We keep getting asked for a proper offset smoker, the wood-burning kind with the fire in its own box at one end, a long cook chamber and a chimney. The buyers are small caterers and serious home cooks who smoke meat outdoors for twelve hours at 110 to 135 °C. They want at least 1.3 m² of cooking surface, counting what can be grilled straight over the fire. It has to hold 60 kg of meat in the smoke, spread out, plus 10 kg over the fire. From one end of the food to the other I'd like no more than 15 °C difference. They burn 400 mm splits and need to add wood and rake out ash without opening the cook chamber. Grease should end up in a pail, never in the fire. They also want room for 20 kg of plates in front of the cook, 30 kg of spare wood and a 10 kg pot kept warm.

Two people must be able to roll it over paving and gravel, and it has to stay put when parked. It goes through a 1.2 m gate and a 2.2 m high shed door into a 2.6 m bay, and the tail lift takes 500 kg. No lid or door should need more than 120 N to lift, and they must stay open by themselves. The cook chamber gets opened bare-handed; gloves are fine at the fire. It lives outside in the rain.

Plan on 300 a year. It should leave the shop for under €2,200, because it has to sell at about €4,000. We're an ordinary steel fabricator: saws, laser and plasma, brakes, rolls, benders, lathes, mills, MIG and TIG, blasting and paint. Foundries, forges, a galvaniser, spring and wire makers, stampers and the usual hardware dealers are all within reach.

## Design

**What the brief adds up to**

I expect a smoker of about 438 kg. With 60 kg of meat, 10 kg on the grill, 15 kg of fire, a 10 kg pot, 20 kg of plates and 30 kg of wood, it stands at 583 kg. The firebox hangs on one end, so I put the centre of mass about 400 mm from the wall between fire and food. That is an estimate, to be checked on scales.

The hard points are surface within 2.6 m of length, a large door that one hand can lift, even heat, and cost.

**Fitting 1.3 m² into the bay**

The chamber is a 610 mm round shell, 1,321 mm long. Two main grates of 617 x 584 give 0.72 m², an upper shelf of 986 x 470 gives 0.46 and a grilling grate of 448 x 584 gives 0.26: 1.45 m² in all. There is 142 mm between the main grates and the shelf.

| Choice | Taken | Alternative, and why it loses |
|---|---|---|
| Cooking levels | Two | One level needs 1.78 m of grate, 0.54 m more: 2.88 m overall, and still 2.77 m with the push handle cut back to the stack |
| Shell plate | 6 mm mild steel | 10 mm adds 114 kg to the two shells and breaks 500 kg; 8 mm fits, but adds 57 kg to buy and push; 3 mm stores half the heat |
| Door panel | Cut from its own rolled shell | A separately rolled panel costs another set-up and must be matched to the shell's curve |
| Door balance | Dead weight | Common gas struts are rated to about 80 °C; the shell runs at 135 °C |
| Firebox-end wheels | 508 mm, all steel | Rubber tyres would run about 90 mm from a firebox at 350 °C |

**Moving smoke evenly**

The firebox axis sits 270 mm below the chamber's, so smoke enters low through a throat of about 530 cm². The throat stops 29 mm above the chamber floor, and that lip keeps grease from the fire.

A loose heat plate rises over the throat and sends the smoke beneath it. A second plate continues toward the stack. Their eight rows of holes grow from 14 to 42 mm, holding back the hot end and feeding the cool one.

Air enters through a butterfly in the end door: two 78° sectors between radii of 30 and 118 mm, 177 cm². The stack rises 744 mm above its elbow's axis. At 135 °C it draws 0.34 kg/m³ x 9.81 x 0.744 = 2.5 Pa. Using up the shed door's height would add only 0.9 Pa. A flat cap swings across the mouth, and a spring gives it the friction to stay where it is set.

**A door for one hand**

The hinge is 534 mm from the handle. I estimate 45 Nm to start the door, so 45 / 0.534 = 84 N. The 21 kg beam behind the hinge supplies 21 x 9.81 x 0.201 = 41 Nm; without it the pull would be about 161 N. Past balance the door opens by itself, until its arms lie on the back of the shell at 87°.

The firebox lid needs an estimated 98 N without a counterweight. It turns to 111° and leans on a welded stop.

Both leaves seal metal to metal. Straps 25 mm wide cover the 5 mm cutting gap and also stop the leaf. The handles are 16 mm rods inside barrel-shaped wire coils, with 9 mm of air under the hand.

**Feeding the fire**

The end door's opening is 356 mm wide and reaches the firebox floor, so splits go in endways, ash rakes out and rain runs off. A falling latch bar wedges the door shut. Swung right back, the door is held by a keeper that turns down over its top edge. The log grate, 448 mm long, carries 400 mm splits.

**Cart and wheels**

With the mass at 400 mm, the wheel axle at 121 and the castors at 1,120, the big wheels take 72%, about 210 kg each. The axle is a 30 mm bar loaded 91 mm outside its hanger: 2,060 N x 91 / 2,651 mm³ = 71 MPa. The castors take about 80 kg each, against a rating of 200.

**Making 300 a year under the cost aim**

The cost aim keeps stainless to the cooking grates, upper shelf, coils, nameplate, gauges and small hardware, and rules out press tools. Everything else starts as plate, stock section or catalogue parts.

| Pieces | Material | Process | What it asks of the shape |
|---|---|---|---|
| Shells, door, lid | S235, 6 mm | Laser-cut, rolled together on 10 mm bridges, seam welded, bridges drilled out | One radius; round corners |
| End plates, saddles, brackets, dampers, latch | S235, mostly 6 mm | Laser-cut | Clearance holes, no machining |
| Heat plate, log grate, cart side rails, lower shelf | S235, 6 and 3 mm | Laser-cut, press brake | Inside radii of 8 and 3 mm |
| Counterweight guard | S235, 2 mm on 3 mm sides; 6 mm lugs | Laser-cut, rolled, welded; lugs tapped M8 | One radius, about the door's hinge |
| Legs, arms, beam, stack | S235 stock | Sawn, drilled | Stock sizes, simple mitres |
| Hinge rods, lid stop | S355 rod, 12 mm | Sawn; hinge rods bent | Straight ends |
| Cooking grates, upper shelf | Stainless 304 | Flat bar bent to a frame, bought mesh welded on | Mesh edge lies on the frame |
| Handle and grip coils | Stainless 304 wire | Wound | Open pitch |
| Hubs, sockets, pivot studs | S235 | Bored or turned | Weldable, with running play |

Mild steel outside gets heat-resistant black paint. The inner faces of the shells, door and lid stay bare, as do the rails and loose plates inside.

**Bought parts**

These are the castors with brakes, thermometers, screw plug, ball valve, pipe nipples, end-door hinges, expanded metal, lashing rings, grease nipples and fasteners.

**Order of assembly**

1. Weld rails and end plates to the chamber, then the firebox.
2. Build door and lid, lay them in their openings, then fit and weld the hinge rods.
3. Weld the cart's end frames and wheels; then paint the mild steel that stays outside.
4. Bolt up the cart, lower the body onto its saddles and bolt it down.
5. Bolt on the counterweight and handles; hang the end door and fit its keeper; fit stack, gauges and drain.
6. Lay in plates, grates and shelves, then bolt the guard round the counterweight.

**Check against the brief**

| Target | Verdict |
|---|---|
| 1.3 m² | Met: 1.45 m² |
| 60 kg of meat | Met when spread: 20 kg along one upper-shelf bar gives 108 MPa; a main grate's 20 kg at the middle of one bar gives 127, against about 145 for 304 at 135 °C |
| 10 kg over the fire | To be tested hot |
| 15 °C end to end; 110 to 135 °C for twelve hours | To be tested |
| 400 mm splits; wood and ash through the end | Met |
| Grease to the pail | Missed for now: the lip guards the fire, but the floor is level and will hold a film; a loose tray sloping to the drain must lie on it, in two lapped lengths that pass the door. Its fall, and its seat on the round floor below the throat, have to be worked out |
| 20 kg of plates | Met: all at the middle of the front edge would give about 215 MPa against 235 in a frame 15 mm high, like the grates'; too thin a margin, so this frame is 20 mm high: 215 x (15/20)² = 121 MPa |
| 30 kg of wood; 10 kg pot | Met for strength: the wood on a 300 mm wide strip across the shelf gives 300 x 540 / 4 / 450 mm³ = 90 MPa against 235; the pot gives less. How warm the pot stays on the firebox lid is to be tested, and it has to come off before the lid opens |
| Gate, shed door, bay | Met: 1,159 deep at most, with a castor swung out to the rear, 1,918 high, 2,338 long, doors shut |
| 500 kg | Met: 438 kg |
| Two people, paving and gravel | To be tested |
| Stays parked | Both castors have brakes; to be tested on a slope |
| 120 N; stays open | Met by estimate: 84 N for the door, 98 N for the lid with the pot off; both rest past balance. The end door swings sideways and could drift shut on a slope, so the keeper holds it |
| Bare-handed cook door | To be tested |
| Outdoors | Paint life to be tested |
| €2,200 | Not costed: parts and shop hours at 300 a year have to be priced before release; served by mild steel, doors cut from their shells, stock sections and bought parts |

**Trade-offs, and what must still change**

- The door has no buffer. Dropped from balance it lands with an estimated 5.7 J, close to the 6.0 J its arms can take, so it must be lowered by hand. Buffers that stand the shell's 135 °C must take the blow where the arms land; their size has to be worked out, and the door must still rest past balance on them.
- The opening counterweight swings about 50 mm farther back than the wheels. It could hit someone there, so a sheet guard encloses its sweep from above, behind and both sides, about 12 mm off the beam's path. The guard ends short of a swung-out castor, so the gate still leaves 1,200 - 1,159 = 41 mm.
- The open lid's handle is a long reach, about 545 mm behind the firebox's front. That would put an arm over the fire, so the lid has a second grip at its outer end, reached from the end of the firebox.
- Firebox grips need gloves.
- The loaded upper shelf tips about 2° when drawn out.
- The drain lever swings toward the stack end. With the pail's hook on that side, a knock could spill hot grease, so the hook sits at the back of the spout.

The model that follows has neither the buffers nor the grease tray yet. Please don't release it before both are in. The first trials can go ahead without the grease tray, but not without the buffers.

design.py (build123d, millimetres) builds the pieces and their assembly, and ends with product, the parts list, where each made piece names the folder of its shop programs. Its other words: bodies: what moves as one, the first standing still; joins: how the copies of a body hold; joints: a tree, each at 0 in the pose drawn; after: joints that move first; stops: copies that meet at the end of a range; rolls: how it runs on the floor; springs: their two ends; order: each copy with the way it comes from, and how far; show: about six seconds of the product at work; along: threaded on before the wire is fixed; carries: the load of its use; yearly: how many are made in a year; spec: the ratings, loads, sizes and flows of such a product. Part 1 of 3:

FILE: design.py
from math import acos, asin, atan, atan2, cos, degrees, hypot, radians, sin, sqrt, tan

from build123d import *

# The cook stands at +y. Angles round a shell run from its top toward the cook.

PLATE, SHEET = 6, 3
BEND_R = {SHEET: 3, PLATE: 8}  # inside radius on the brake
HOLE_M8, HOLE_M10 = 9, 11
TAP_DRILL, TAP_ROOM = {6: 5, 8: 6.8, 16: 14}, 5
WELD_GAP = 0.4  # on the diameter, where a round piece is welded into a cut hole
DRILL_GAP = 0.25  # on the radius, in a drilled hole; the piece is welded lying against one side

# Cook chamber and firebox
R = 305
R_IN = R - PLATE
CHAMBER_L, CHAMBER_Z = 1321, 915
FIREBOX_L, FIREBOX_Z = 621, 645
CHAMBER_SHELL_L, FIREBOX_SHELL_L = CHAMBER_L - 2 * PLATE, FIREBOX_L - 2 * PLATE
CHAMBER_X, FIREBOX_X = CHAMBER_L / 2, -FIREBOX_SHELL_L / 2
FIRE_END_X = PLATE - FIREBOX_L
SEAM = 170  # butt weld of the rolled shells
THROAT_R, THROAT_TOP, THROAT_CORNER = 270, 800, 30  # leaves a lip that keeps grease from the fire
PROBE_AT = (140, 70)  # a third gauge socket, plugged, lets in thermometer leads

# Door and lid
DOOR_W, DOOR_TOP = 1025, -19  # the opening, and the angle of its hinge edge
LID_W, LID_TOP = 456, -29
SILL = 88  # lower edge of both openings
CUT_GAP, CORNER_R = 5, 6
BRIDGE_W, BRIDGE_PITCH, BRIDGE_DRILL = 10, 100, 12  # door and lid are rolled with their shells, on bridges that are then drilled out
STRAP_W = 25
STRAP_HALF = degrees(atan(STRAP_W / 2 / R))
SLEEVE_D, SLEEVE_WALL, SLEEVE_L = 17.2, 2.3, 62  # 3/8 inch pipe
ROD_D, ROD_BEND, ROD_PIN, ROD_LEG, ROD_CLEAR = 12, 15, 76, 70, 13.5
DOOR_HINGE_X, LID_HINGE_X = 349, 119
HINGE_R, ROD_R = R + PLATE + SLEEVE_D / 2, R + PLATE + ROD_D / 2
HINGE_BACK = degrees(acos(ROD_R / HINGE_R))  # so that the rod's leg lies flat on the strap
HANDLE_ANGLE, HANDLE_UP, HANDLE_D, HANDLE_L = 74, 70, 16, 155
LID_GRIP_X = -160  # a second grip on the lid, reached from the firebox's end
BRACKET_FOOT, BRACKET_NOSE = 60, 15
HANDLE_COIL = (HANDLE_D - 0.08, 42, 4, 10)  # bore of the end turns, outside of the belly, wire, pitch
GRIP_COIL = (ROD_D - 0.4, 34, 2.5, 8)  # its end turns spring open to grip the rod
COIL_HALVES, COIL_END, COIL_TAPER = 30, 3, 3  # half turns in all, on the rod and in each cone
END_TAP = 20  # depth of M8 threads in the ends of rods
GAUGE_AT = [(375, 20), (-375, 66)]  # x and angle
GAUGE_THREAD, GAUGE_PITCH = 20.955, 1.814  # G1/2
SOCKET_D, SOCKET_L = 30, 32
DIAL_D, DIAL_H, GAUGE_HEX, GAUGE_STEM = 76, 14, 10, 90
WARMER_L, WARMER_W, WARMER_TOP = 356, 180, 345
STOP_ANGLE, STOP_LEAN, STOP_L, STRUT_ANGLE = -51, -9, 98, -41  # it leans toward the hinge and holds the lid within reach

# Counterweight
ARM_W, ARM_T, ARM_X, ARM_LEAN, ARM_REACH, ARM_OVER = 35, 20, 338, 56, 318, 15
ARM_MITRE = ARM_LEAN + DOOR_TOP
RIB_TOP, RIB_SWEEP, RIB_SNIPE = 30, 24, 14  # a rib ties each arm to the door's crown, and its end seats the beam
BEAM, BEAM_WALL, BEAM_R, BEAM_L = 75, 4, 8, 1005
BALLAST, BALLAST_L, BALLAST_TAP = 40, 980, 24  # solid bar inside the beam
GUARD_R, GUARD_T, GUARD_ANGLES, GUARD_X = 355, 2, (-140, -28), 546  # about the door's hinge, round all that the beam sweeps
GUARD_LUG, GUARD_LUG_END, GUARD_HOLE, GUARD_LUG_AT = 30, 3, 18, (-64, -38)  # each lug has bolts at these angles and runs 3 degrees past them

# Firebox end door, seen from outside about the firebox's axis
STOKE_Y, STOKE_TOP, DOOR_LAP, HINGE_EAR = 178, 90, 15, 3  # the opening goes down to the floor, so that ash rakes out and rain runs off
BULLET_D, BULLET_L, BULLET_PIN, BULLET_LIFT, BULLET_RING = 16, 80, 9, 29, 1.5
BULLET_Y, BULLET_Z = -STOKE_Y - DOOR_LAP - HINGE_EAR - sqrt(PLATE * (BULLET_D - PLATE)), (-178, 55)  # against the door's ears
VENT_Z, VENT_R, VENT_HUB, VENT_ANGLE, VENT_LAP, VENT_SET = -120, 118, 30, 78, 8, 50
VENT_GRIP, VENT_TAIL = 95, 144  # the longer wing balances the grip
VENT_PIN_R = 120  # a third latch pin, welded from inside, stops the butterfly shut and open, and keeps its grip off the hinge side
LATCH_AT, LATCH_W, LATCH_L, LATCH_LIFT = (125, 15), 28, 130, 60
LATCH_PIN_D, LATCH_PIN_L, LATCH_PIN_R, LATCH_DROP = 10, 16, 45, 4  # one pin stops the lift, one the drop while the door is open
CATCH_Y, CATCH_OUT, CATCH_FOOT, CATCH_RAMP = 215, 32, 30, (7, 26)
CATCH_WEDGE, CATCH_SPARE = 8, 5  # angle of the seat, and room under the latch to take up wear
PIVOT_D, PIVOT_L, PIVOT_THREAD, PIVOT_PITCH, PIVOT_BORE = 10, 34, 24, 1.5, 10.4  # M10 stud; one nut sets the drag or the play, a second locks it
PIVOT_WASHER, PIVOT_NUT, LATCH_PLAY = (20, 10.5, 2), 8.4, 0.5  # ISO 7089 and ISO 4032
GRIP_UP, GRIP_L, GRIP_START = 60, 143, 17  # the grips stand off the fire door
KEEPER_AT, KEEPER_W, KEEPER_L, KEEPER_POST = (235, 125), 24, 45, (20, 16.5)  # turned down, it holds the open door; its post's shoulder clears the door

# Inside
RAIL, RAIL_WALL, GRATE_DROP, GRATE_RAIL_L, LEDGE_L = 30, 3, 25, 1080, 560
GRATE_W, MAIN_GRATE_L, GRILL_GRATE_L = 584, 617, 448
FRAME_T, FRAME_H, FRAME_R = 6, 15, 15  # flat bar on edge, round and across each grate and shelf
MESH_LONG, MESH_SHORT, MESH_STRAND, MESH_T, MESH_IN = 76, 34, 4, 3, 2  # flattened expanded metal, 1 1/2 inch no. 9
SLOT_W, SLOT_PITCH, SLOT_WEB, SLOT_BORDER = 14, 22, 10, 40
LOG_GRATE_L, LOG_GRATE_W, LOG_DROP, LOG_LIP_L, LOG_LIP_H, LOG_RELIEF = 448, 456, 185, 400, 29, 16  # its lips hang between the ledges
SHELF_L, SHELF_W, SHELF_Z, SHELF_PLAY = 986, 470, 1050, 2
SHELF_Y = SHELF_W / 2 - sqrt(R_IN**2 - (SHELF_Z + FRAME_H - CHAMBER_Z) ** 2)  # pushed home against the shell
SHELF_RAIL_X, SHELF_RAIL_Y = SHELF_L / 2 + SHELF_PLAY + RAIL_WALL, (-243, 225)
SHELF_RAIL_H = 32  # leaves room to lift the shelf's lugs over the posts
POST, POST_L, POST_Y = 20, 220, 205
LUG_X, LUG_L, LUG_DROP = 452, 20, 8  # two lugs stop the shelf on the front posts; lifted, it comes out
HEAT_L, HEAT_W, HEAT_SLOPE, HEAT_FLARE = 495, 510, (190, 50), 556  # two plates of this length; the raised end follows the shell
HEAT_HOLES, HEAT_FIRST, HEAT_PITCH, HEAT_ACROSS = (14, 18, 22, 26, 30, 34, 38, 42), 250, (95, 98), 5
HAND_SLOT, HAND_ROWS = (90, 26), (2, 5)

# Stack
STACK_D, STACK_WALL = 130, 4.5
STACK_X, STACK_Z, STACK_TOP = 1453, 1128, 1872
STUB_D, STUB_WALL, STUB_BORE, STUB_L = 140, 5, 132, 66  # collar, bored to take the largest tube that the mill may send
STUB_Z = STACK_Z + (STUB_BORE - STACK_D) / 2  # the screw clamps the elbow on the collar's floor
ELBOW_L, SCREW_X = 144, 1365  # the elbow ends inside the chamber, where its condensate drips off
CAP_D, CAP_PIVOT, CAP_TURN, CAP_OPEN, CAP_LIFT = 134, 88, -15, 90, 0.5  # the pivot lies in front of the stack
CAP_PIN_D, CAP_PIN_R, CAP_UP = 10, 52, 45  # stop pin; it and the handle's rod stand so far above the stack
CAP_CRANK, CAP_CRANK_TURN, CAP_CRANK_DROP = 80, 140, 260  # holds the grip clear of the hot stack
QUADRANT_RIM, QUADRANT_PLAY, QUADRANT_DROP = 8, 1.5, 190
PIVOT_SPRING, SEAT_D = (17, 1.6, 24), 26  # outside, wire, fitted length; it draws the cap down on the upper quadrant
BOSS_D, BOSS_L = 16, 10  # gives a set screw its thread
BOSS_HOLE = BOSS_D + 2 * DRILL_GAP
DOG_D, DOG_L, DOG_HOLE, DOG_SCREW_L = 5.5, 4.5, 6, 25  # DIN 561 M8; its point keys the stack to the collar

# Drain
DRAIN_X, DRAIN_D, DRAIN_DROP, DRAIN_NECK = 1283, 40, 33, 10
R1, R1_PITCH, R1_IN, R1_L = 33.249, 2.309, 15, 19  # ISO 7-1: the nipples' taper threads wedge in the Rp1 of stub and valve at this depth
VALVE_L, VALVE_DEEP, VALVE_AF, VALVE_BORE, VALVE_BALL, VALVE_STEM, VALVE_H, VALVE_REACH = 74, 16, 40, 25, 35, 10, 57, 115
VALVE_Z, VALVE_TURN = CHAMBER_Z - R_IN - DRAIN_DROP - DRAIN_NECK - VALVE_L / 2, 10
PIPE_D, PIPE_BORE, CLOSE_L, SPOUT_L = 33.7, 27.2, 2 * R1_IN + DRAIN_NECK, 50  # 1 inch pipe nipples
HOOK_D, HOOK_BEND, HOOK_LEG, HOOK_TIP, HOOK_ANGLE = 5, 6, 16, 22, 140

# Push handle and front shelf
PUSH_D, PUSH_Y, PUSH_Z, PUSH_OUT, PUSH_BEND = 14, 220, 917, 306, 40
BRACE_ANGLE, BRACE_DROP = 33, 102
TABLE_L, TABLE_Y, TABLE_Z, TABLE_BARS = 1000, (320, 606), 850, 300
TABLE_H = 20  # higher than the grates' frames, for plates stacked at the front edge
TABLE_X, TABLE_ROOT, TABLE_NOSE, NOTCH_W, NOTCH_H = 458, 123, 18, 8, 10  # the frame drops into notches in the brackets

# Cart
CART_X, CART_L, CART_Y = 636, 1100, 297
LEG_W, LEG_D, LEG_WALL, LEG_R, LEG_Z, LEG_TOP = 70, 50, 3, 6, 321, 714
LEG_X, INNER_Y = (CART_L - LEG_W) / 2, CART_Y - LEG_D
SIDE_TOP, REAR_BOTTOM, FRONT_BOTTOM, EAR_OUT, EAR_H = 720, 606, 556, 10, 30
SIDE_BOLT_X, SIDE_BOLT_Z = CART_L / 2 - 25, (628, 694)
CRUSH_D, CRUSH_WALL = 14, 2  # sleeves that keep the bolts from crushing the legs
CRUSH_HOLE = CRUSH_D + 2 * DRILL_GAP
SIDE_L, BETWEEN_L = CART_L + 2 * EAR_OUT, CART_L - 2 * LEG_W - 4  # over the ears, and between the legs
RAIL_TAB_L, RAIL_TAB_W, TAB_BOLT_X, TAB_BOLT_Y = 50, 40, 460, 272
SADDLE_X, SADDLE_Z = 488, (560, 700)
MOUNT_W, MOUNT_Z, MOUNT_BOLT = 400, (575, 670), (165, 612)
CROSS, CROSS_WALL = 50, 4
TRAY_W, TRAY_TOP, TRAY_H, TRAY_BOLT = 546, 374, 52, (463, 225)
NAME_L, NAME_H, NAME_T, NAME_R, NAME_Z, RIVET_X, RIVET_HOLE = 630, 54, 1.5, 12, 660, (-305, -37, 305), 4.3
RING_X, RING_Y, RING_W, RING_H, RING_WIRE, CLIP_L = (277, 953), 283, 74, 78, 12, 40
STAY_D, STAY_Z, STAY_L, STAY_TUBE, STAY_WALL, STAY_SOCKET_L, STAY_SCREW = 20, 381, 126, 30, 4, 45, 30

# Wheels
WHEEL_D, RIM_W, RIM_T, WHEEL_Y, SPOKES, SPOKE_PHASE = 508, 50, 10, 385, 6, 19
HUB_D, HUB_WALL, HUB_BORE, HUB_L, HUB_PLAY = 45, 8, 30.5, 120, 2  # bored to run greased on the axle
NIPPLE_D, NIPPLE_Z = 6, 50
SPOKE_L = sqrt((WHEEL_D / 2 - RIM_T) ** 2 - (ROD_D / 2) ** 2) - HUB_D / 2
AXLE_D, AXLE_TAP, AXLE_TAP_L = 30, 16, 34  # bright drawn bar, h11
THRUST_WASHER, HUB_WASHER = (56, 31, 4), (68, 18, 6)  # outside, bore, thickness
HUB_Y = CART_Y - LEG_WALL + THRUST_WASHER[2]
AXLE_L = 2 * (HUB_Y + HUB_L + HUB_PLAY)
HANGER_W, HANGER_UP, HANGER_NECK, HANGER_NOSE = 56, 25, 28, 24
CASTOR_X, CASTOR_Y, CASTOR_PLATE, CASTOR_BOLTS = 1120, 354, (114, 102), (84, 72)  # 4 x 4 1/2 inch castor plate, bolted in the middle of its slots
CASTOR_D, CASTOR_W, CASTOR_RIM, CASTOR_TRAIL, CASTOR_TREADS, PEDAL_TILT = 254, 80, 120, 62, 56, 27
PAD_T, WEEP_D = 8, 8  # the hole lets rain out of the leg
CASTOR_DROP, FORK_Y, FORK_W = LEG_Z - PAD_T - CASTOR_D / 2, 45, 50
GUSSET_H, GUSSET_OUT, GUSSET_TIP = 112, 100, 8

UP = (Align.CENTER, Align.CENTER, Align.MIN)
DOWN = (Align.CENTER, Align.CENTER, Align.MAX)


def polar(radius, angle):
    """y and z of a point round a shell's axis."""
    return radius * sin(radians(angle)), radius * cos(radians(angle))


# Stock, along z from 0. A mitre moves the cut along z by tan(mitre) * x.
def sawn(section, length, start=0, end=0):
    with BuildPart() as stock:
        with BuildSketch(Plane.XY.offset(-length)):
            add(section)
        extrude(amount=3 * length)
        for z, mitre, keep in ((0, start, Keep.TOP), (length, end, Keep.BOTTOM)):
            split(bisect_by=Plane((0, 0, z), z_dir=(-tan(radians(mitre)), 0, 1)), keep=keep)
    return stock.part


def round_section(d, wall=0):
    with BuildSketch() as section:
        Circle(d / 2)
        if wall:
            Circle(d / 2 - wall, mode=Mode.SUBTRACT)
    return section.sketch


def flat_section(w, h):
    with BuildSketch() as section:
        Rectangle(w, h)
    return section.sketch


def box_section(w, h, wall, r):
    with BuildSketch() as section:
        RectangleRounded(w, h, r)
        RectangleRounded(w - 2 * wall, h - 2 * wall, r - wall, mode=Mode.SUBTRACT)
    return section.sketch


def angle_section(leg, wall):
    with BuildSketch() as section:
        Rectangle(leg, wall, align=Align.MIN)
        Rectangle(wall, leg, align=Align.MIN)
    return section.sketch


def curved(radius, thick, width, first, last, corner=0):
    """Part of a shell about the x axis, between two angles."""
    with BuildPart() as shell:
        with BuildSketch(Plane.XZ.rotated((-last, 0, 0))):
            with Locations((0, radius + thick / 2)):
                Rectangle(width, thick)
        revolve(axis=Axis.X, revolution_arc=last - first)
        if corner:
            fillet(shell.edges().sort_by(SortBy.LENGTH)[:4], corner)
    return shell.part


def folded(middle, thick, length, corner=0):
    """Sheet folded along x; middle is the line through the middle of its section, in y and z."""
    with BuildPart() as sheet:
        with BuildSketch(Plane.YZ):
            for side in (Side.LEFT, Side.RIGHT):
                with BuildLine():
                    FilletPolyline(*middle, radius=BEND_R[thick] + thick / 2)
                    offset(amount=thick / 2, side=side)
                make_face()
        extrude(amount=length / 2, both=True)
        if corner:
            fillet(sheet.edges().filter_by(GeomType.LINE).sort_by(SortBy.LENGTH)[:4], corner)
    return sheet.part


def bent_rod(d, corners, radius):
    with BuildPart() as rod:
        with BuildLine() as path:
            FilletPolyline(*corners, radius=radius)
        with BuildSketch(Plane(path.line @ 0, z_dir=path.line % 0)):
            Circle(d / 2)
        sweep()
    return rod.part


def tapped_hole(d, depth):
    """A blind thread down from z = 0, with the drilled hole and its point beneath."""
    core, drilled = TAP_DRILL[d] / 2, depth + TAP_ROOM
    with BuildPart() as hole:
        with BuildSketch(Plane.XZ):
            Polygon((0, 0), (0, -drilled - core * tan(radians(31))), (core, -drilled), (core, -depth), (d / 2, -depth), (d / 2, 0), align=None)
        revolve(axis=Axis.Z)
    return hole.part


def tapped_rod(d, length, tap, depth, ends):
    with BuildPart() as rod:
        Cylinder(d / 2, length, align=UP)
        with Locations(*[Location((0, 0, z), (0 if z else 180, 0, 0)) for z in ends]):
            add(tapped_hole(tap, depth), mode=Mode.SUBTRACT)
    return rod.part


def frame(length, width, height=FRAME_H):
    with BuildPart() as hoop:
        with BuildSketch():
            RectangleRounded(length, width, FRAME_R)
            RectangleRounded(length - 2 * FRAME_T, width - 2 * FRAME_T, FRAME_R - FRAME_T, mode=Mode.SUBTRACT)
        extrude(amount=height)
    return hoop.part


def mesh(length, width):
    # sheared through its knuckles to lie on a frame of this size; the diamonds are evened out to fill it
    size = (length - 2 * MESH_IN, width - 2 * MESH_IN)
    columns, rows = round(size[0] / MESH_LONG), round(size[1] / MESH_SHORT)
    long, short = size[0] / columns, size[1] / rows
    half = (1 - MESH_STRAND * hypot(long, short) / (long * short)) / 2
    with BuildSketch() as diamond:
        Polygon((half * long, 0), (0, half * short), (-half * long, 0), (0, -half * short), align=None)
    places = [*GridLocations(long, short, columns, rows), *GridLocations(long, short, columns + 1, rows + 1)]
    return extrude(flat_section(*size) - [at * diamond.face() for at in places], amount=MESH_T, clean=False)


def coil_radii(bore, belly, wire):
    """Where the wire crosses the xz plane, half turn by half turn."""
    end, middle = (bore + wire) / 2, (belly - wire) / 2
    return [end + (middle - end) * min(max(min(i, COIL_HALVES - i) - COIL_END, 0) / COIL_TAPER, 1) for i in range(COIL_HALVES + 1)]


def barrel_coil(bore, belly, wire, pitch):
    """Only its end turns touch the rod, so the belly stays cool."""
    radii, points = coil_radii(bore, belly, wire), []
    for step in range(6 * COIL_HALVES + 1):
        i = min(step // 6, COIL_HALVES - 1)
        y, x = polar((radii[i] + radii[i + 1]) / 2, 30 * step)
        points.append((x + (-1) ** i * (radii[i] - radii[i + 1]) / 2, y, wire / 2 + pitch * step / 12))
    with BuildPart() as coil:
        with BuildLine() as path:
            Spline(*points)
        with BuildSketch(Plane(path.line @ 0, z_dir=path.line % 0)):
            Circle(wire / 2)
        sweep(is_frenet=True)
    return coil.part


# Body
GAP_ANGLE = degrees(CUT_GAP / R)


def bridges(opening, top):
    """x and angle of each bridge, along both straight edges of an opening."""
    return [(at.position.X, angle) for angle in (top + GAP_ANGLE / 2, SILL - GAP_ANGLE / 2) for at in GridLocations(BRIDGE_PITCH, 0, opening // BRIDGE_PITCH, 1)]


def pierced(plate, d, places):
    """A shell with radial holes at these x and angles."""
    with BuildPart() as holed:
        add(plate)
        with Locations(*[Location((x, 0, 0), (-angle, 0, 0)) for x, angle in places]):
            Cylinder(d / 2, 2 * R, align=UP, mode=Mode.SUBTRACT)
    return holed.part


def shell(length, opening, top):
    with BuildPart() as tube:
        Cylinder(R, length, rotation=(0, 90, 0))
        Cylinder(R_IN, length, rotation=(0, 90, 0), mode=Mode.SUBTRACT)
        add(curved(R_IN - PLATE, 3 * PLATE, opening, top, SILL, CORNER_R), mode=Mode.SUBTRACT)
    return pierced(tube.part, BRIDGE_DRILL, bridges(opening, top))


def make_chamber_shell():
    return pierced(shell(CHAMBER_SHELL_L, DOOR_W, DOOR_TOP), DRAIN_D + WELD_GAP, [(DRAIN_X - CHAMBER_X, -180)])


def make_firebox_shell():
    return pierced(shell(FIREBOX_SHELL_L, LID_W, LID_TOP), ROD_D + WELD_GAP, [(0, STRUT_ANGLE)])


def make_fire_wall():
    """Closes both the chamber and the firebox."""
    with BuildPart() as wall:
        with BuildSketch(mode=Mode.PRIVATE) as throat:
            Circle(THROAT_R)
            split(bisect_by=Plane.XZ.offset(CHAMBER_Z - THROAT_TOP))
            fillet(throat.vertices().group_by(Axis.Y)[-1], THROAT_CORNER)
        with BuildSketch():
            with Locations((0, 0), (0, FIREBOX_Z - CHAMBER_Z)):
                Circle(R)
        extrude(amount=PLATE)
        extrude(throat.sketch, amount=PLATE, mode=Mode.SUBTRACT)
    return wall.part


def make_stack_end():
    with BuildPart() as end:
        Cylinder(R, PLATE, align=UP)
        with Locations((0, STUB_Z - CHAMBER_Z)):
            Hole((STUB_D + WELD_GAP) / 2)
        with Locations(PROBE_AT):
            Hole((SOCKET_D + WELD_GAP) / 2)
    return end.part


def stoke_outline(lap):
    with BuildSketch() as outline:
        Circle(min(R_IN + lap, R))
        with Locations((0, STOKE_TOP + lap)):
            Rectangle(2 * (STOKE_Y + lap), 2 * R, align=(Align.CENTER, Align.MAX), mode=Mode.INTERSECT)
        fillet(outline.vertices(), CORNER_R)
    return outline.sketch


def make_fire_end():
    with BuildPart() as end:
        with BuildSketch():
            Circle(R)
            add(stoke_outline(0), mode=Mode.SUBTRACT)
        extrude(amount=PLATE)
    return end.part


# Door and lid
def leaf(opening, top):
    return pierced(curved(R_IN, PLATE, opening - 2 * CUT_GAP, top + GAP_ANGLE, SILL - GAP_ANGLE, CORNER_R), BRIDGE_DRILL, bridges(opening, top))

def make_door():
    return pierced(leaf(DOOR_W, DOOR_TOP), SOCKET_D + WELD_GAP, GAUGE_AT)


def make_lid():
    return pierced(leaf(LID_W, LID_TOP), ROD_D + WELD_GAP, [(LID_GRIP_X, HANDLE_ANGLE)])


def make_door_strap():
    return sawn(flat_section(STRAP_W, PLATE), DOOR_W + STRAP_W)


def make_lid_strap():
    return sawn(flat_section(STRAP_W, PLATE), LID_W + STRAP_W)


def make_door_side_strap():
    return curved(R, PLATE, STRAP_W, DOOR_TOP + STRAP_HALF, SILL - STRAP_HALF)


def make_lid_side_strap():
    return curved(R, PLATE, STRAP_W, LID_TOP + STRAP_HALF, SILL - STRAP_HALF)


def make_hinge_pad():
    return sawn(flat_section(STRAP_W, PLATE), SLEEVE_L)


def make_hinge_sleeve():
    return sawn(round_section(SLEEVE_D, SLEEVE_WALL), SLEEVE_L)


HINGE_ROD_PATH = [(-ROD_PIN, 0), (0, 0), (0, ROD_LEG)]


def make_hinge_rod():
    return bent_rod(ROD_D, HINGE_ROD_PATH, ROD_BEND)

def make_handle_bracket():
    with BuildPart() as bracket:
        with BuildSketch() as outline:
            Polygon((-BRACKET_FOOT / 2, -PLATE), (BRACKET_FOOT / 2, -PLATE), (BRACKET_NOSE, HANDLE_UP + BRACKET_NOSE), (-BRACKET_NOSE, HANDLE_UP + BRACKET_NOSE), align=None)
            fillet(outline.vertices().group_by(Axis.Y)[-1], BRACKET_NOSE - 2)
            with Locations((0, -R)):
                Circle(R, mode=Mode.SUBTRACT)
        extrude(amount=PLATE)
        with Locations((0, HANDLE_UP)):
            Hole(HOLE_M8 / 2)
    return bracket.part


def make_handle_rod():
    return tapped_rod(HANDLE_D, HANDLE_L, 8, END_TAP, (0, HANDLE_L))


def make_handle_coil():
    return barrel_coil(*HANDLE_COIL)


def make_gauge_socket():
    return sawn(round_section(SOCKET_D, (SOCKET_D - GAUGE_THREAD) / 2), SOCKET_L)


WARMER_FOOT = sqrt(R**2 - (WARMER_W / 2 - SHEET) ** 2) - WARMER_TOP + SHEET / 2
WARMER_FOLD = [(y * (WARMER_W - SHEET) / 2, z) for y, z in ((-1, WARMER_FOOT), (-1, 0), (1, 0), (1, WARMER_FOOT))]


def make_pot_warmer():
    return folded(WARMER_FOLD, SHEET, WARMER_L)


STOP_MITRE, STRUT_MITRE = -STOP_ANGLE - STOP_LEAN, 90 + STRUT_ANGLE + STOP_LEAN
STRUT_L = (R * sin(radians(STOP_MITRE)) - ROD_D / 2) / cos(radians(STRUT_MITRE)) - R_IN  # its foot is plugged into the shell


def make_lid_stop():
    return sawn(round_section(ROD_D), STOP_L, start=STOP_MITRE)


def make_stop_strut():
    return sawn(round_section(ROD_D), STRUT_L, end=STRUT_MITRE)


# Counterweight
def make_weight_arm():
    with BuildPart() as arm:
        add(sawn(flat_section(ARM_T, ARM_W), ARM_REACH + ARM_OVER, start=-ARM_MITRE))
        with Locations(Location((0, 0, ARM_REACH), (0, 90, 0))):
            Hole(HOLE_M8 / 2)
    return arm.part


def make_arm_rib():
    """About the arm's foot, with y along the arm; it is coped to the door and sniped round the strap."""
    axis, seat = -Vector(polar(R + PLATE, ARM_MITRE)), ARM_REACH - BEAM / 2
    toe, heel = (axis + Vector(polar(radius, ARM_MITRE + RIB_SWEEP)) for radius in (R + PLATE, R - PLATE))
    with BuildPart() as rib:
        with BuildSketch():
            Polygon(heel, toe, (ARM_T / 2 + RIB_TOP, seat), (ARM_T / 2, seat), (ARM_T / 2, -STRAP_W), align=None)
            with Locations(axis):
                Circle(R, mode=Mode.SUBTRACT)
            with Locations(axis + Vector(polar(R, ARM_MITRE + STRAP_HALF))):
                Circle(RIB_SNIPE, mode=Mode.SUBTRACT)
        extrude(amount=PLATE)
    return rib.part


def make_weight_beam():
    with BuildPart() as beam:
        add(sawn(box_section(BEAM, BEAM, BEAM_WALL, BEAM_R), BEAM_L))
        with Locations(*[Location((-BEAM / 2, 0, BEAM_L / 2 + s * ARM_X), (0, -90, 0)) for s in (-1, 1)]):
            Hole(HOLE_M8 / 2, 2 * BEAM_WALL)
    return beam.part


def make_ballast():
    with BuildPart() as bar:
        Box(BALLAST, BALLAST, BALLAST_L, align=UP)
        with Locations(*[Location((-BALLAST / 2, 0, BALLAST_L / 2 + s * ARM_X), (0, -90, 0)) for s in (-1, 1)]):
            add(tapped_hole(8, BALLAST_TAP), mode=Mode.SUBTRACT)
    return bar.part


def make_beam_cap():
    with BuildPart() as cap:
        with BuildSketch():
            RectangleRounded(BEAM, BEAM, BEAM_R)
        extrude(amount=SHEET)
    return cap.part


GUARD_AT = polar(HINGE_R, DOOR_TOP - HINGE_BACK)  # the door's hinge, from the chamber's axis


def make_guard():
    return curved(GUARD_R, GUARD_T, 2 * (GUARD_X + SHEET), *GUARD_ANGLES)


def make_guard_side():
    """About the door's hinge; it fits inside the guard and stands off the chamber."""
    axis, (low, high) = -Vector(GUARD_AT), GUARD_ANGLES
    with BuildPart() as side:
        with BuildSketch():
            Circle(GUARD_R)
            Polygon((0, 0), *[polar(2 * GUARD_R, angle) for angle in (high, (low + high) / 2, low)], align=None, mode=Mode.INTERSECT)
            with Locations(axis):
                Circle(R + SHEET, mode=Mode.SUBTRACT)
        extrude(amount=SHEET)
        with Locations(*[axis + Vector(polar(R + GUARD_HOLE, angle)) for angle in GUARD_LUG_AT]):
            Hole(HOLE_M8 / 2)
    return side.part


def make_guard_lug():
    """Cut to the chamber, about the chamber's axis, and tapped M8."""
    low, high = GUARD_LUG_AT[0] - GUARD_LUG_END, GUARD_LUG_AT[1] + GUARD_LUG_END
    with BuildPart() as lug:
        with BuildSketch():
            Circle(R + GUARD_LUG)
            Polygon((0, 0), polar(2 * R, high), polar(2 * R, low), align=None, mode=Mode.INTERSECT)
            Circle(R, mode=Mode.SUBTRACT)
        extrude(amount=PLATE)
        with Locations(*[polar(R + GUARD_HOLE, angle) for angle in GUARD_LUG_AT]):
            Hole(8 / 2)
    return lug.part


# Firebox end door. These plates lie with x toward the rear and z outward.
def sectors(radius, angle, lap):
    """Two opposite sectors on the y axis, each grown by lap."""
    with BuildSketch() as pair:
        with PolarLocations(0, 2):
            with Locations((0, -lap / sin(radians(angle / 2)))):
                Polygon((0, 0), polar(2 * radius, angle / 2), polar(2 * radius, -angle / 2), align=None)
        Circle(radius + lap, mode=Mode.INTERSECT)
    return pair.sketch


LATCH_PINS = [Pos(-LATCH_AT[0], LATCH_AT[1]) * Rot(0, 0, turn) * Pos(-LATCH_PIN_R, side * (LATCH_W + LATCH_PIN_D) / 2) for turn, side in ((-LATCH_LIFT, 1), (LATCH_DROP, -1))]
VENT_WING = VENT_ANGLE / 2 + degrees(asin((VENT_LAP + LATCH_PIN_D / 2) / VENT_PIN_R))  # from a wing's middle to the pin that it meets
VENT_PIN = Pos(0, VENT_Z) * Rot(0, 0, 90 + VENT_WING) * Pos(0, VENT_PIN_R)
VENT_SHUT, VENT_OPEN = 2 * VENT_WING - 90 - VENT_SET, 90 - VENT_SET


def make_end_door():
    with BuildPart() as door:
        with BuildSketch(mode=Mode.PRIVATE) as vents:
            add(sectors(VENT_R, VENT_ANGLE, 0))
            Circle(VENT_HUB, mode=Mode.SUBTRACT)
            fillet(vents.vertices(), CORNER_R)
        with BuildSketch():
            add(stoke_outline(DOOR_LAP))
            with Locations(*[(STOKE_Y + DOOR_LAP, z + BULLET_L / 4) for z in BULLET_Z]):
                Rectangle(2 * HINGE_EAR, BULLET_L / 2 - PLATE)
            with Locations((0, VENT_Z)):
                add(vents.sketch, mode=Mode.SUBTRACT)
        extrude(amount=PLATE)
        with Locations((0, VENT_Z), (-LATCH_AT[0], LATCH_AT[1])):
            Hole((PIVOT_D + WELD_GAP) / 2)
        with Locations(*LATCH_PINS, VENT_PIN):
            Hole((LATCH_PIN_D + WELD_GAP) / 2)
    return door.part


def make_butterfly():
    with BuildPart() as damper:
        with BuildSketch() as wings:
            add(sectors(VENT_TAIL, VENT_ANGLE, VENT_LAP))
            split(bisect_by=Plane.XZ)
            add(sectors(VENT_R, VENT_ANGLE, VENT_LAP))
            Circle(VENT_HUB)
            fillet(wings.vertices().filter_by(lambda v: abs(v.X) > VENT_HUB), CORNER_R)
        extrude(amount=PLATE)
        Hole(PIVOT_BORE / 2)
        with Locations((0, VENT_GRIP)):
            Hole((ROD_D + WELD_GAP) / 2)
    return damper.part


def make_latch():
    with BuildPart() as latch:
        with BuildSketch():
            with Locations((-LATCH_L / 2, 0)):
                SlotCenterToCenter(LATCH_L, LATCH_W)
        extrude(amount=PLATE)
        Hole(PIVOT_BORE / 2)
        with Locations((-LATCH_L, 0)):
            Hole((ROD_D + WELD_GAP) / 2)
    return latch.part


GRIP_PATH = [(GRIP_L, 0), (0, 0), (0, -PLATE - GRIP_UP)]


def make_grip_rod():
    return bent_rod(ROD_D, GRIP_PATH, ROD_BEND)


def make_pivot_stud():
    with BuildPart() as stud:
        Cylinder(PIVOT_D / 2, PIVOT_L, align=UP)
        chamfer(stud.edges().group_by(Axis.Z)[-1], 1)
    return stud.part


def make_latch_pin():
    return sawn(round_section(LATCH_PIN_D), LATCH_PIN_L)


def make_catch():
    """The ramp leads the latch onto a shallow wedge, which draws the door tight and locks itself."""
    notch, slope, (ramp_out, top) = 2 * PLATE, tan(radians(CATCH_WEDGE)), CATCH_RAMP
    with BuildPart() as catch:
        with BuildSketch() as outline:
            Polygon((0, -CATCH_SPARE), (0, -CATCH_FOOT), (notch, -CATCH_FOOT), (CATCH_OUT, 0), (CATCH_OUT, top), (notch + ramp_out, top),
                    (notch + slope * top / 3, top / 3), (notch - slope * CATCH_SPARE, -CATCH_SPARE), align=None)
            fillet(outline.vertices().group_by(Axis.Y)[-1], 3)
        extrude(amount=PLATE, dir=(0, 0, 1))
    return catch.part


def make_keeper_post():
    with BuildPart() as post:
        Cylinder(KEEPER_POST[0] / 2, KEEPER_POST[1], align=UP)
        Cylinder(PIVOT_D / 2, KEEPER_POST[1] + PIVOT_L - PLATE, align=UP)
        chamfer(post.edges().group_by(Axis.Z)[-1], 1)
    return post.part


def make_door_keeper():
    with BuildPart() as keeper:
        with BuildSketch():
            with Locations((0, KEEPER_L / 2)):
                SlotCenterToCenter(KEEPER_L, KEEPER_W, rotation=90)
        extrude(amount=PLATE)
        Hole(PIVOT_BORE / 2)
    return keeper.part


def make_grip_coil():
    return barrel_coil(*GRIP_COIL)


# Inside
def make_grate_rail():
    return sawn(angle_section(RAIL, RAIL_WALL), GRATE_RAIL_L)


def make_grill_ledge():
    return sawn(angle_section(RAIL, RAIL_WALL), LEDGE_L)


def make_shelf_rail():
    """The upper flange keeps the drawn-out shelf from tipping."""
    with BuildPart() as rail:
        with BuildSketch():
            Rectangle(SHELF_RAIL_H, RAIL, align=(Align.CENTER, Align.MIN))
            with Locations((0, RAIL_WALL)):
                Rectangle(SHELF_RAIL_H - 2 * RAIL_WALL, RAIL, align=(Align.CENTER, Align.MIN), mode=Mode.SUBTRACT)
        extrude(amount=SHELF_RAIL_Y[1] - SHELF_RAIL_Y[0])
    return rail.part


def make_rail_post():
    return sawn(flat_section(POST, POST), POST_L)


def make_main_grate():
    return frame(MAIN_GRATE_L, GRATE_W)


def make_grill_grate():
    return frame(GRILL_GRATE_L, GRATE_W)


def make_upper_shelf():
    return frame(SHELF_L, SHELF_W)


GRATE_BAR_L, SHELF_BAR_L = GRATE_W - 2 * FRAME_T, SHELF_L - 2 * FRAME_T


def make_grate_bar():
    return sawn(flat_section(FRAME_T, FRAME_H), GRATE_BAR_L)


def make_shelf_bar():
    return sawn(flat_section(FRAME_T, FRAME_H), SHELF_BAR_L)


def make_shelf_lug():
    return sawn(flat_section(FRAME_H, FRAME_T), LUG_L)


LOG_FOLD = [(y * (LOG_GRATE_L - PLATE) / 2, z) for y, z in ((-1, -LOG_LIP_H), (-1, PLATE / 2), (1, PLATE / 2), (1, -LOG_LIP_H))]


def log_deck():
    """The level part of the log grate; its x lies across the firebox."""
    pitch = (LOG_GRATE_L - 2 * SLOT_BORDER + SLOT_WEB) / 3
    with BuildSketch() as deck:
        RectangleRounded(LOG_GRATE_W, LOG_GRATE_L - 2 * LOG_RELIEF, CORNER_R)
        with GridLocations(SLOT_PITCH, pitch, LOG_LIP_L // SLOT_PITCH, 3):
            SlotOverall(pitch - SLOT_WEB, SLOT_W, rotation=90, mode=Mode.SUBTRACT)
    return deck.sketch


def make_log_grate():
    with BuildPart() as grate:
        add(folded(LOG_FOLD, PLATE, LOG_LIP_L, CORNER_R))
        Box(LOG_LIP_L, LOG_GRATE_L - 2 * LOG_RELIEF, PLATE, align=UP, mode=Mode.SUBTRACT)
        extrude(log_deck(), amount=PLATE)
    return grate.part


HEAT_FOLD = [(0, PLATE / 2 + HEAT_SLOPE[1]), (HEAT_SLOPE[0], PLATE / 2), (HEAT_L, PLATE / 2)]


def heat_holes():
    """The rows of both plates. In one row of each, a hand slot takes the place of the middle holes."""
    with BuildSketch() as holes:
        for row, d in enumerate(HEAT_HOLES):
            with Locations((0, HEAT_FIRST + row * HEAT_PITCH[1])):
                count = 2 if row in HAND_ROWS else HEAT_ACROSS
                with GridLocations(HEAT_PITCH[0] * (HEAT_ACROSS - 1) / (count - 1), 0, count, 1):
                    Circle(d / 2)
                if row in HAND_ROWS:
                    SlotOverall(*HAND_SLOT)
    return holes.sketch


def heat_outline(tip):
    half = [(HEAT_FLARE / 2, tip), (HEAT_W / 2, HEAT_SLOPE[0] - PLATE), (HEAT_W / 2, HEAT_L)]
    with BuildSketch() as outline:
        Polygon(*half, *[(-x, y) for x, y in reversed(half)], align=None)
        fillet(outline.vertices().group_by(Axis.Y)[-1], CORNER_R)
        add(heat_holes(), mode=Mode.SUBTRACT)
    return outline.sketch


def make_heat_plate():
    with BuildPart() as plate:
        add(folded(HEAT_FOLD, PLATE, 2 * R))
        extrude(heat_outline(-1), amount=R, mode=Mode.INTERSECT)
    return plate.part


def make_tuning_plate():
    """Lies behind the heat plate, about the same origin."""
    with BuildPart() as plate:
        with BuildSketch():
            with Locations((0, HEAT_L + 1)):
                RectangleRounded(HEAT_W, HEAT_L, CORNER_R, align=(Align.CENTER, Align.MIN))
            add(heat_holes(), mode=Mode.SUBTRACT)
        extrude(amount=PLATE)
    return plate.part


# Stack
STUB_X, ELBOW_X = CHAMBER_L - PLATE, STACK_X - ELBOW_L
STUB_SCREW = SCREW_X - DRILL_GAP - STUB_X


def make_stack_stub():
    with BuildPart() as stub:
        Cylinder(STUB_D / 2, STUB_L, align=UP)
        Hole(STUB_BORE / 2)
        with Locations(Location((0, STUB_D / 2, STUB_SCREW), (-90, 0, 0))):
            Hole(BOSS_HOLE / 2, 2 * STUB_WALL)
    return stub.part


def make_screw_boss():
    return sawn(round_section(BOSS_D, (BOSS_D - 8) / 2), BOSS_L)


def make_stack_elbow():
    with BuildPart() as elbow:
        add(sawn(round_section(STACK_D, STACK_WALL), ELBOW_L, end=45))
        with Locations(Location((-STACK_D / 2, 0, SCREW_X - ELBOW_X), (0, -90, 0))):
            Hole(DOG_HOLE / 2, 2 * STACK_WALL)
    return elbow.part


def make_stack():
    return sawn(round_section(STACK_D, STACK_WALL), STACK_TOP - STACK_Z, start=-45)


def make_cap_quadrant():
    """Two of them carry the handle's rod; the sides of the upper one's notch stop the cap, shut and open."""
    with BuildPart() as quadrant:
        with BuildSketch():
            Circle(CAP_PIN_R + CAP_PIN_D / 2 + QUADRANT_RIM)
            with Locations((CAP_PIN_D / 2, -CAP_PIN_D / 2)):
                Rectangle(CAP_D, CAP_D, align=(Align.MAX, Align.MIN), mode=Mode.SUBTRACT)
            Circle(CAP_PIN_R - CAP_PIN_D / 2 - QUADRANT_PLAY)
            split(bisect_by=Plane.YZ.offset(CAP_PIN_R / 2 + QUADRANT_RIM), keep=Keep.BOTTOM)
            with Locations((0, -CAP_PIVOT)):
                Circle(STACK_D / 2, mode=Mode.SUBTRACT)
        extrude(amount=PLATE)
        Hole(ROD_D / 2 + 0.3)
    return quadrant.part


def make_stack_cap():
    ear = ROD_D / 2 + QUADRANT_RIM
    with BuildPart() as cap:
        with BuildSketch() as outline:
            Polygon((ear, -CAP_PIVOT), (ear, ear), (-CAP_PIN_R - ear, ear), (-CAP_PIN_R - ear, -ear), (-CAP_D / 4, -CAP_PIVOT), align=None)
            fillet(outline.vertices().filter_by(lambda v: v.Y > -CAP_PIVOT / 2), ear - 2)
            with Locations((0, -CAP_PIVOT)):
                Circle(CAP_D / 2)
        extrude(amount=PLATE)
        Hole((ROD_D + WELD_GAP) / 2)
        with Locations((-CAP_PIN_R, 0)):
            Hole((CAP_PIN_D + WELD_GAP) / 2)
    return cap.part


def make_cap_pin():
    return sawn(round_section(CAP_PIN_D), PLATE + CAP_UP)


CAP_PATH = [(0, CAP_UP), (0, -CAP_CRANK_DROP), (CAP_CRANK, -CAP_CRANK_DROP), (CAP_CRANK, -CAP_CRANK_DROP - GRIP_L)]


def make_cap_handle():
    """The cap's pivot, cranked out at its foot."""
    return bent_rod(ROD_D, CAP_PATH, ROD_BEND)


def make_spring_seat():
    return washer(SEAT_D, ROD_D + WELD_GAP, SHEET)


def make_pivot_spring():
    outside, wire, length = PIVOT_SPRING
    return sawn(round_section(outside, wire), length)


# Drain
def make_drain_stub():
    return sawn(round_section(DRAIN_D, (DRAIN_D - R1) / 2), DRAIN_DROP)


HOOK_CORNER = HOOK_BEND * tan(radians(HOOK_ANGLE / 2))
HOOK_PATH = [(0, HOOK_LEG + HOOK_CORNER), (0, 0), polar(HOOK_TIP + HOOK_CORNER, 180 - HOOK_ANGLE)]


def make_pail_hook():
    return bent_rod(HOOK_D, HOOK_PATH, HOOK_BEND)


# Push handle and front shelf
PUSH_PATH = [(0, -PUSH_Y), (PUSH_OUT, -PUSH_Y), (PUSH_OUT, PUSH_Y), (0, PUSH_Y)]
BRACE_L = BRACE_DROP / sin(radians(BRACE_ANGLE))


def make_push_handle():
    return bent_rod(PUSH_D, PUSH_PATH, PUSH_BEND)

def make_brace():
    return sawn(round_section(ROD_D), BRACE_L, start=-BRACE_ANGLE, end=90 - BRACE_ANGLE)


TABLE_W, TABLE_MID = TABLE_Y[1] - TABLE_Y[0], sum(TABLE_Y) / 2
TABLE_BAR_L = TABLE_W - 2 * FRAME_T


def make_shelf_bracket():
    tip = TABLE_W / 2 + NOTCH_H
    with BuildPart() as bracket:
        with BuildSketch():
            Polygon((-TABLE_MID, NOTCH_H), (-TABLE_MID, -TABLE_ROOT), (R - TABLE_MID, -TABLE_ROOT), (tip, -TABLE_NOSE), (tip, NOTCH_H), align=None)
            with GridLocations(TABLE_W - FRAME_T, 0, 2, 1):
                Rectangle(NOTCH_W, FRAME_H, align=(Align.CENTER, Align.MIN), mode=Mode.SUBTRACT)
            with Locations((-TABLE_MID, CHAMBER_Z - TABLE_Z)):
                Circle(R, mode=Mode.SUBTRACT)
        extrude(amount=PLATE)
    return bracket.part


def make_front_shelf():
    return frame(TABLE_L, TABLE_W, TABLE_H)


def make_table_bar():
    return sawn(flat_section(FRAME_T, TABLE_H), TABLE_BAR_L)


# Cart
def make_leg():
    with BuildPart() as leg:
        add(sawn(box_section(LEG_W, LEG_D, LEG_WALL, LEG_R), LEG_TOP - LEG_Z))
        with Locations(*[Location((SIDE_BOLT_X - LEG_X, 0, z - LEG_Z), (90, 0, 0)) for z in SIDE_BOLT_Z]):
            Hole(CRUSH_HOLE / 2)
    return leg.part


def make_crush_tube():
    return sawn(round_section(CRUSH_D, CRUSH_WALL), LEG_D)


def cradle(width, heights):
    """A cross plate cut to the chamber, about the chamber's axis."""
    with BuildPart() as plate:
        with BuildSketch():
            with Locations((0, sum(heights) / 2 - CHAMBER_Z)):
                Rectangle(width, heights[1] - heights[0])
            Circle(R, mode=Mode.SUBTRACT)
        extrude(amount=PLATE)
        with Locations(*[(s * MOUNT_BOLT[0], MOUNT_BOLT[1] - CHAMBER_Z) for s in (-1, 1)]):
            Hole(HOLE_M10 / 2)
    return plate.part


def make_saddle():
    return cradle(2 * INNER_Y, SADDLE_Z)


def make_mount_plate():
    return cradle(MOUNT_W, MOUNT_Z)


CROSS_HOLES = [(SADDLE_X + PLATE - TRAY_BOLT[0], 0, INNER_Y + s * TRAY_BOLT[1]) for s in (-1, 1)]


def make_cross_angle():
    with BuildPart() as angle:
        add(sawn(angle_section(CROSS, CROSS_WALL), 2 * INNER_Y))
        with Locations(*[Location(at, (90, 0, 0)) for at in CROSS_HOLES]):
            Hole(HOLE_M8 / 2)
    return angle.part


# The side rails lie on their outer faces, with the top edge at y = 0.
REAR_FOLD = [(REAR_BOTTOM - SIDE_TOP, SHEET / 2), (-SHEET / 2, SHEET / 2), (-SHEET / 2, LEG_D + SHEET)]
FRONT_FOLD = [(FRONT_BOTTOM - SIDE_TOP + SHEET / 2, LEG_D + SHEET), (FRONT_BOTTOM - SIDE_TOP + SHEET / 2, SHEET / 2), *REAR_FOLD[1:]]

def side_cuts():
    """What is cut from both ends of a side rail: bolt holes, and steps under the ear and beside the leg."""
    with BuildSketch() as cuts:
        with Locations((CART_L / 2, -EAR_H), (BETWEEN_L / 2, REAR_BOTTOM - SIDE_TOP)):
            Rectangle(R, R, align=(Align.MIN, Align.MAX))
        with Locations(*[(SIDE_BOLT_X, z - SIDE_TOP) for z in SIDE_BOLT_Z]):
            Circle(HOLE_M8 / 2)
        mirror(about=Plane.YZ)
    return cuts.sketch


def side_rail(fold):
    with BuildPart() as rail:
        add(folded(fold, SHEET, SIDE_L))
        extrude(side_cuts(), amount=2 * LEG_D, both=True, mode=Mode.SUBTRACT)
    return rail.part


def make_rear_rail():
    with BuildPart() as rail:
        add(side_rail(REAR_FOLD))
        with Locations(*[(-x, NAME_Z - SIDE_TOP) for x in RIVET_X]):
            Hole(RIVET_HOLE / 2)
    return rail.part


def make_front_rail():
    with BuildPart() as rail:
        add(side_rail(FRONT_FOLD))
        with Locations(*[Location((s * TAB_BOLT_X, FRONT_BOTTOM - SIDE_TOP, CART_Y + SHEET - TAB_BOLT_Y), (90, 0, 0)) for s in (-1, 1)]):
            Hole(HOLE_M8 / 2, 2 * SHEET)
    return rail.part


def make_rail_tab():
    with BuildPart() as tab:
        Box(RAIL_TAB_L, RAIL_TAB_W, PLATE, align=(Align.MIN, Align.CENTER, Align.MIN))
        fillet(tab.edges().filter_by(Axis.Z).group_by(Axis.X)[-1], CORNER_R)
        with Locations((LEG_X - LEG_W / 2 - TAB_BOLT_X, 0)):
            Hole(HOLE_M8 / 2)
    return tab.part


TRAY_FOLD = [(y * (TRAY_W - SHEET) / 2, z) for y, z in ((-1, SHEET - TRAY_H), (-1, SHEET / 2), (1, SHEET / 2), (1, SHEET - TRAY_H))]


def make_lower_shelf():
    with BuildPart() as tray:
        add(folded(TRAY_FOLD, SHEET, BETWEEN_L))
        with GridLocations(2 * TRAY_BOLT[0], 2 * TRAY_BOLT[1], 2, 2):
            Hole(HOLE_M8 / 2)
    return tray.part


def make_nameplate():
    with BuildPart() as plate:
        with BuildSketch():
            RectangleRounded(NAME_L, NAME_H, NAME_R)
        extrude(amount=NAME_T)
        with Locations(*[(x, 0) for x in RIVET_X]):
            Hole(RIVET_HOLE / 2)
    return plate.part


def make_stay_socket():
    with BuildPart() as socket:
        add(sawn(round_section(STAY_TUBE, STAY_WALL), STAY_SOCKET_L))
        with Locations(Location((0, STAY_TUBE / 2, STAY_SCREW), (-90, 0, 0))):
            Hole(BOSS_HOLE / 2, STAY_TUBE / 2)
    return socket.part


def make_stay_pin():
    return sawn(round_section(STAY_D), STAY_L)


# Wheels
def make_axle_hanger():
    neck = LEG_Z - WHEEL_D / 2 - HANGER_NECK
    top = LEG_Z - WHEEL_D / 2 + HANGER_UP
    with BuildPart() as hanger:
        with BuildSketch() as outline:
            half = [(HANGER_NOSE - 2, -HANGER_NOSE), (HANGER_W / 2, neck), (HANGER_W / 2, top)]
            Polygon(*half, *[(-x, y) for x, y in reversed(half)], align=None)
            fillet(outline.vertices().group_by(Axis.Y)[0], HANGER_NOSE - 2)
        extrude(amount=PLATE)
        Hole((AXLE_D + WELD_GAP) / 2)
    return hanger.part


def make_axle():
    return tapped_rod(AXLE_D, AXLE_L, AXLE_TAP, AXLE_TAP_L, (0, AXLE_L))


def make_hub():
    with BuildPart() as hub:
        Cylinder(HUB_D / 2, HUB_L, align=UP)
        Hole(HUB_BORE / 2)
        with Locations(Location((HUB_D / 2, 0, NIPPLE_Z), (0, 90, 0))):
            Hole(NIPPLE_D / 2, HUB_D / 2)
    return hub.part


def make_spoke():
    return sawn(round_section(ROD_D), SPOKE_L)


def make_rim():
    with BuildPart() as rim:
        Cylinder(WHEEL_D / 2, RIM_W)
        Hole(WHEEL_D / 2 - RIM_T)
    return rim.part


def make_castor_pad():
    """About the castor's swivel axis; it reaches in under the leg at +y."""
    half, out = CASTOR_PLATE[0] / 2, CASTOR_PLATE[1] / 2
    leg_side, leg_back = CART_X + CART_L / 2 - CASTOR_X, CASTOR_Y - INNER_Y
    with BuildPart() as pad:
        with BuildSketch() as outline:
            Polygon((-half, -out), (half, -out), (leg_side, leg_back - LEG_D), (leg_side, leg_back), (leg_side - LEG_W - PLATE, leg_back), (-half, out), align=None)
            fillet(outline.vertices(), CORNER_R)
        extrude(amount=PAD_T)
        with GridLocations(*CASTOR_BOLTS, 2, 2):
            Hole(HOLE_M10 / 2)
        with Locations((leg_side - LEG_W / 2, leg_back - LEG_D / 2)):
            Hole(WEEP_D / 2)
    return pad.part


def make_gusset():
    with BuildPart() as gusset:
        with BuildSketch():
            Polygon((0, 0), (GUSSET_OUT, 0), (GUSSET_OUT, GUSSET_TIP), (GUSSET_TIP, GUSSET_H), (0, GUSSET_H), align=None)
        extrude(amount=PLATE)
    return gusset.part


# Bought parts
def hex_bolt(d, length, flats, head):
    with BuildPart() as bolt:
        with BuildSketch():
            RegularPolygon(flats / 2, 6, major_radius=False)
        extrude(amount=head)
        Cylinder(d / 2, length, align=DOWN)
    return bolt.part


def flanged_hexagon(flats, height, flange, edge):
    # the teeth under the flange are left off
    with BuildPart() as head:
        with BuildSketch():
            RegularPolygon(flats / 2, 6, major_radius=False)
        extrude(amount=height)
        Cylinder(flange / 2, edge, align=UP)
        with Locations((0, 0, edge)):
            Cone(flange / 2, flats / 2, edge, align=UP)
    return head.part


def flange_nut(d, *sizes):
    with BuildPart() as nut:
        add(flanged_hexagon(*sizes))
        Hole(d / 2)
    return nut.part


def make_handle_bolt():
    with BuildPart() as bolt:
        add(flanged_hexagon(13, 8.1, 18, 1.2))
        Cylinder(4, 20, align=DOWN)
    return bolt.part


def make_pivot_nut():
    with BuildPart() as nut:
        with BuildSketch():
            RegularPolygon(8, 6, major_radius=False)
        extrude(amount=PIVOT_NUT)
        Hole(PIVOT_D / 2)
    return nut.part


def make_grease_nipple():
    with BuildPart() as fitting:
        Cylinder(NIPPLE_D / 2, 5.5, align=DOWN)
        chamfer(fitting.edges().group_by(Axis.Z)[0], 0.6)
        with BuildSketch():
            RegularPolygon(3.5, 6, major_radius=False, rotation=30)
        extrude(amount=3)
        with BuildSketch(Plane.XZ):
            Polygon((0, 3), (3, 3), (2.45, 4.4), (2.45, 5.8), (3.25, 6.8), (3.25, 7.9), (1.6, 10.5), (0, 10.5), align=None)
        revolve(axis=Axis.Z)
        with Locations((0, 0, 10.5)):
            Cylinder(1, 1, mode=Mode.SUBTRACT)
        with Locations((0, 0, 9.6)):
            Sphere(0.9)  # the ball that closes it
        with Locations((0, 0, 3)):
            Cylinder(1.25, 8.5, align=DOWN, mode=Mode.SUBTRACT)
    return fitting.part


def make_stack_screw():
    with BuildPart() as screw:
        add(hex_bolt(8, DOG_SCREW_L - DOG_L, 10, 6))
        Cylinder(DOG_D / 2, DOG_SCREW_L, align=DOWN)
    return screw.part


def make_probe_plug():
    with BuildPart() as plug:
        Cylinder(13, 4, align=UP)
        Cylinder(GAUGE_THREAD / 2, 14, align=DOWN)
        with BuildSketch(Plane.XY.offset(4)):
            RegularPolygon(5, 6, major_radius=False)
        extrude(amount=-7.5, mode=Mode.SUBTRACT)
    return plug.part


def make_rail_screw():
    with BuildPart() as screw:
        Cylinder(7, 4.4, align=UP)
        fillet(screw.edges().group_by(Axis.Z)[-1], 3.7)
        Cylinder(4, 65, align=DOWN)
        with BuildSketch(Plane.XY.offset(4.4)):
            RegularPolygon(2.5, 6, major_radius=False)
        extrude(amount=-2.6, mode=Mode.SUBTRACT)
    return screw.part


def washer(outside, bore, thick):
    return sawn(round_section(outside, (outside - bore) / 2), thick)


def make_rivet():
    middle = -(NAME_T + SHEET) / 2
    with BuildPart() as rivet:
        with BuildSketch(Plane.XZ):
            with BuildLine():
                Polyline((0, 2.4), (0, middle), (2, middle), (2, 0), (3.5, 0))
                TangentArc((0, 2.4), (3.5, 0), tangent=(1, 0))
            make_face()
        revolve(axis=Axis.Z)
        mirror(about=Plane.XY.offset(middle))
    return rivet.part
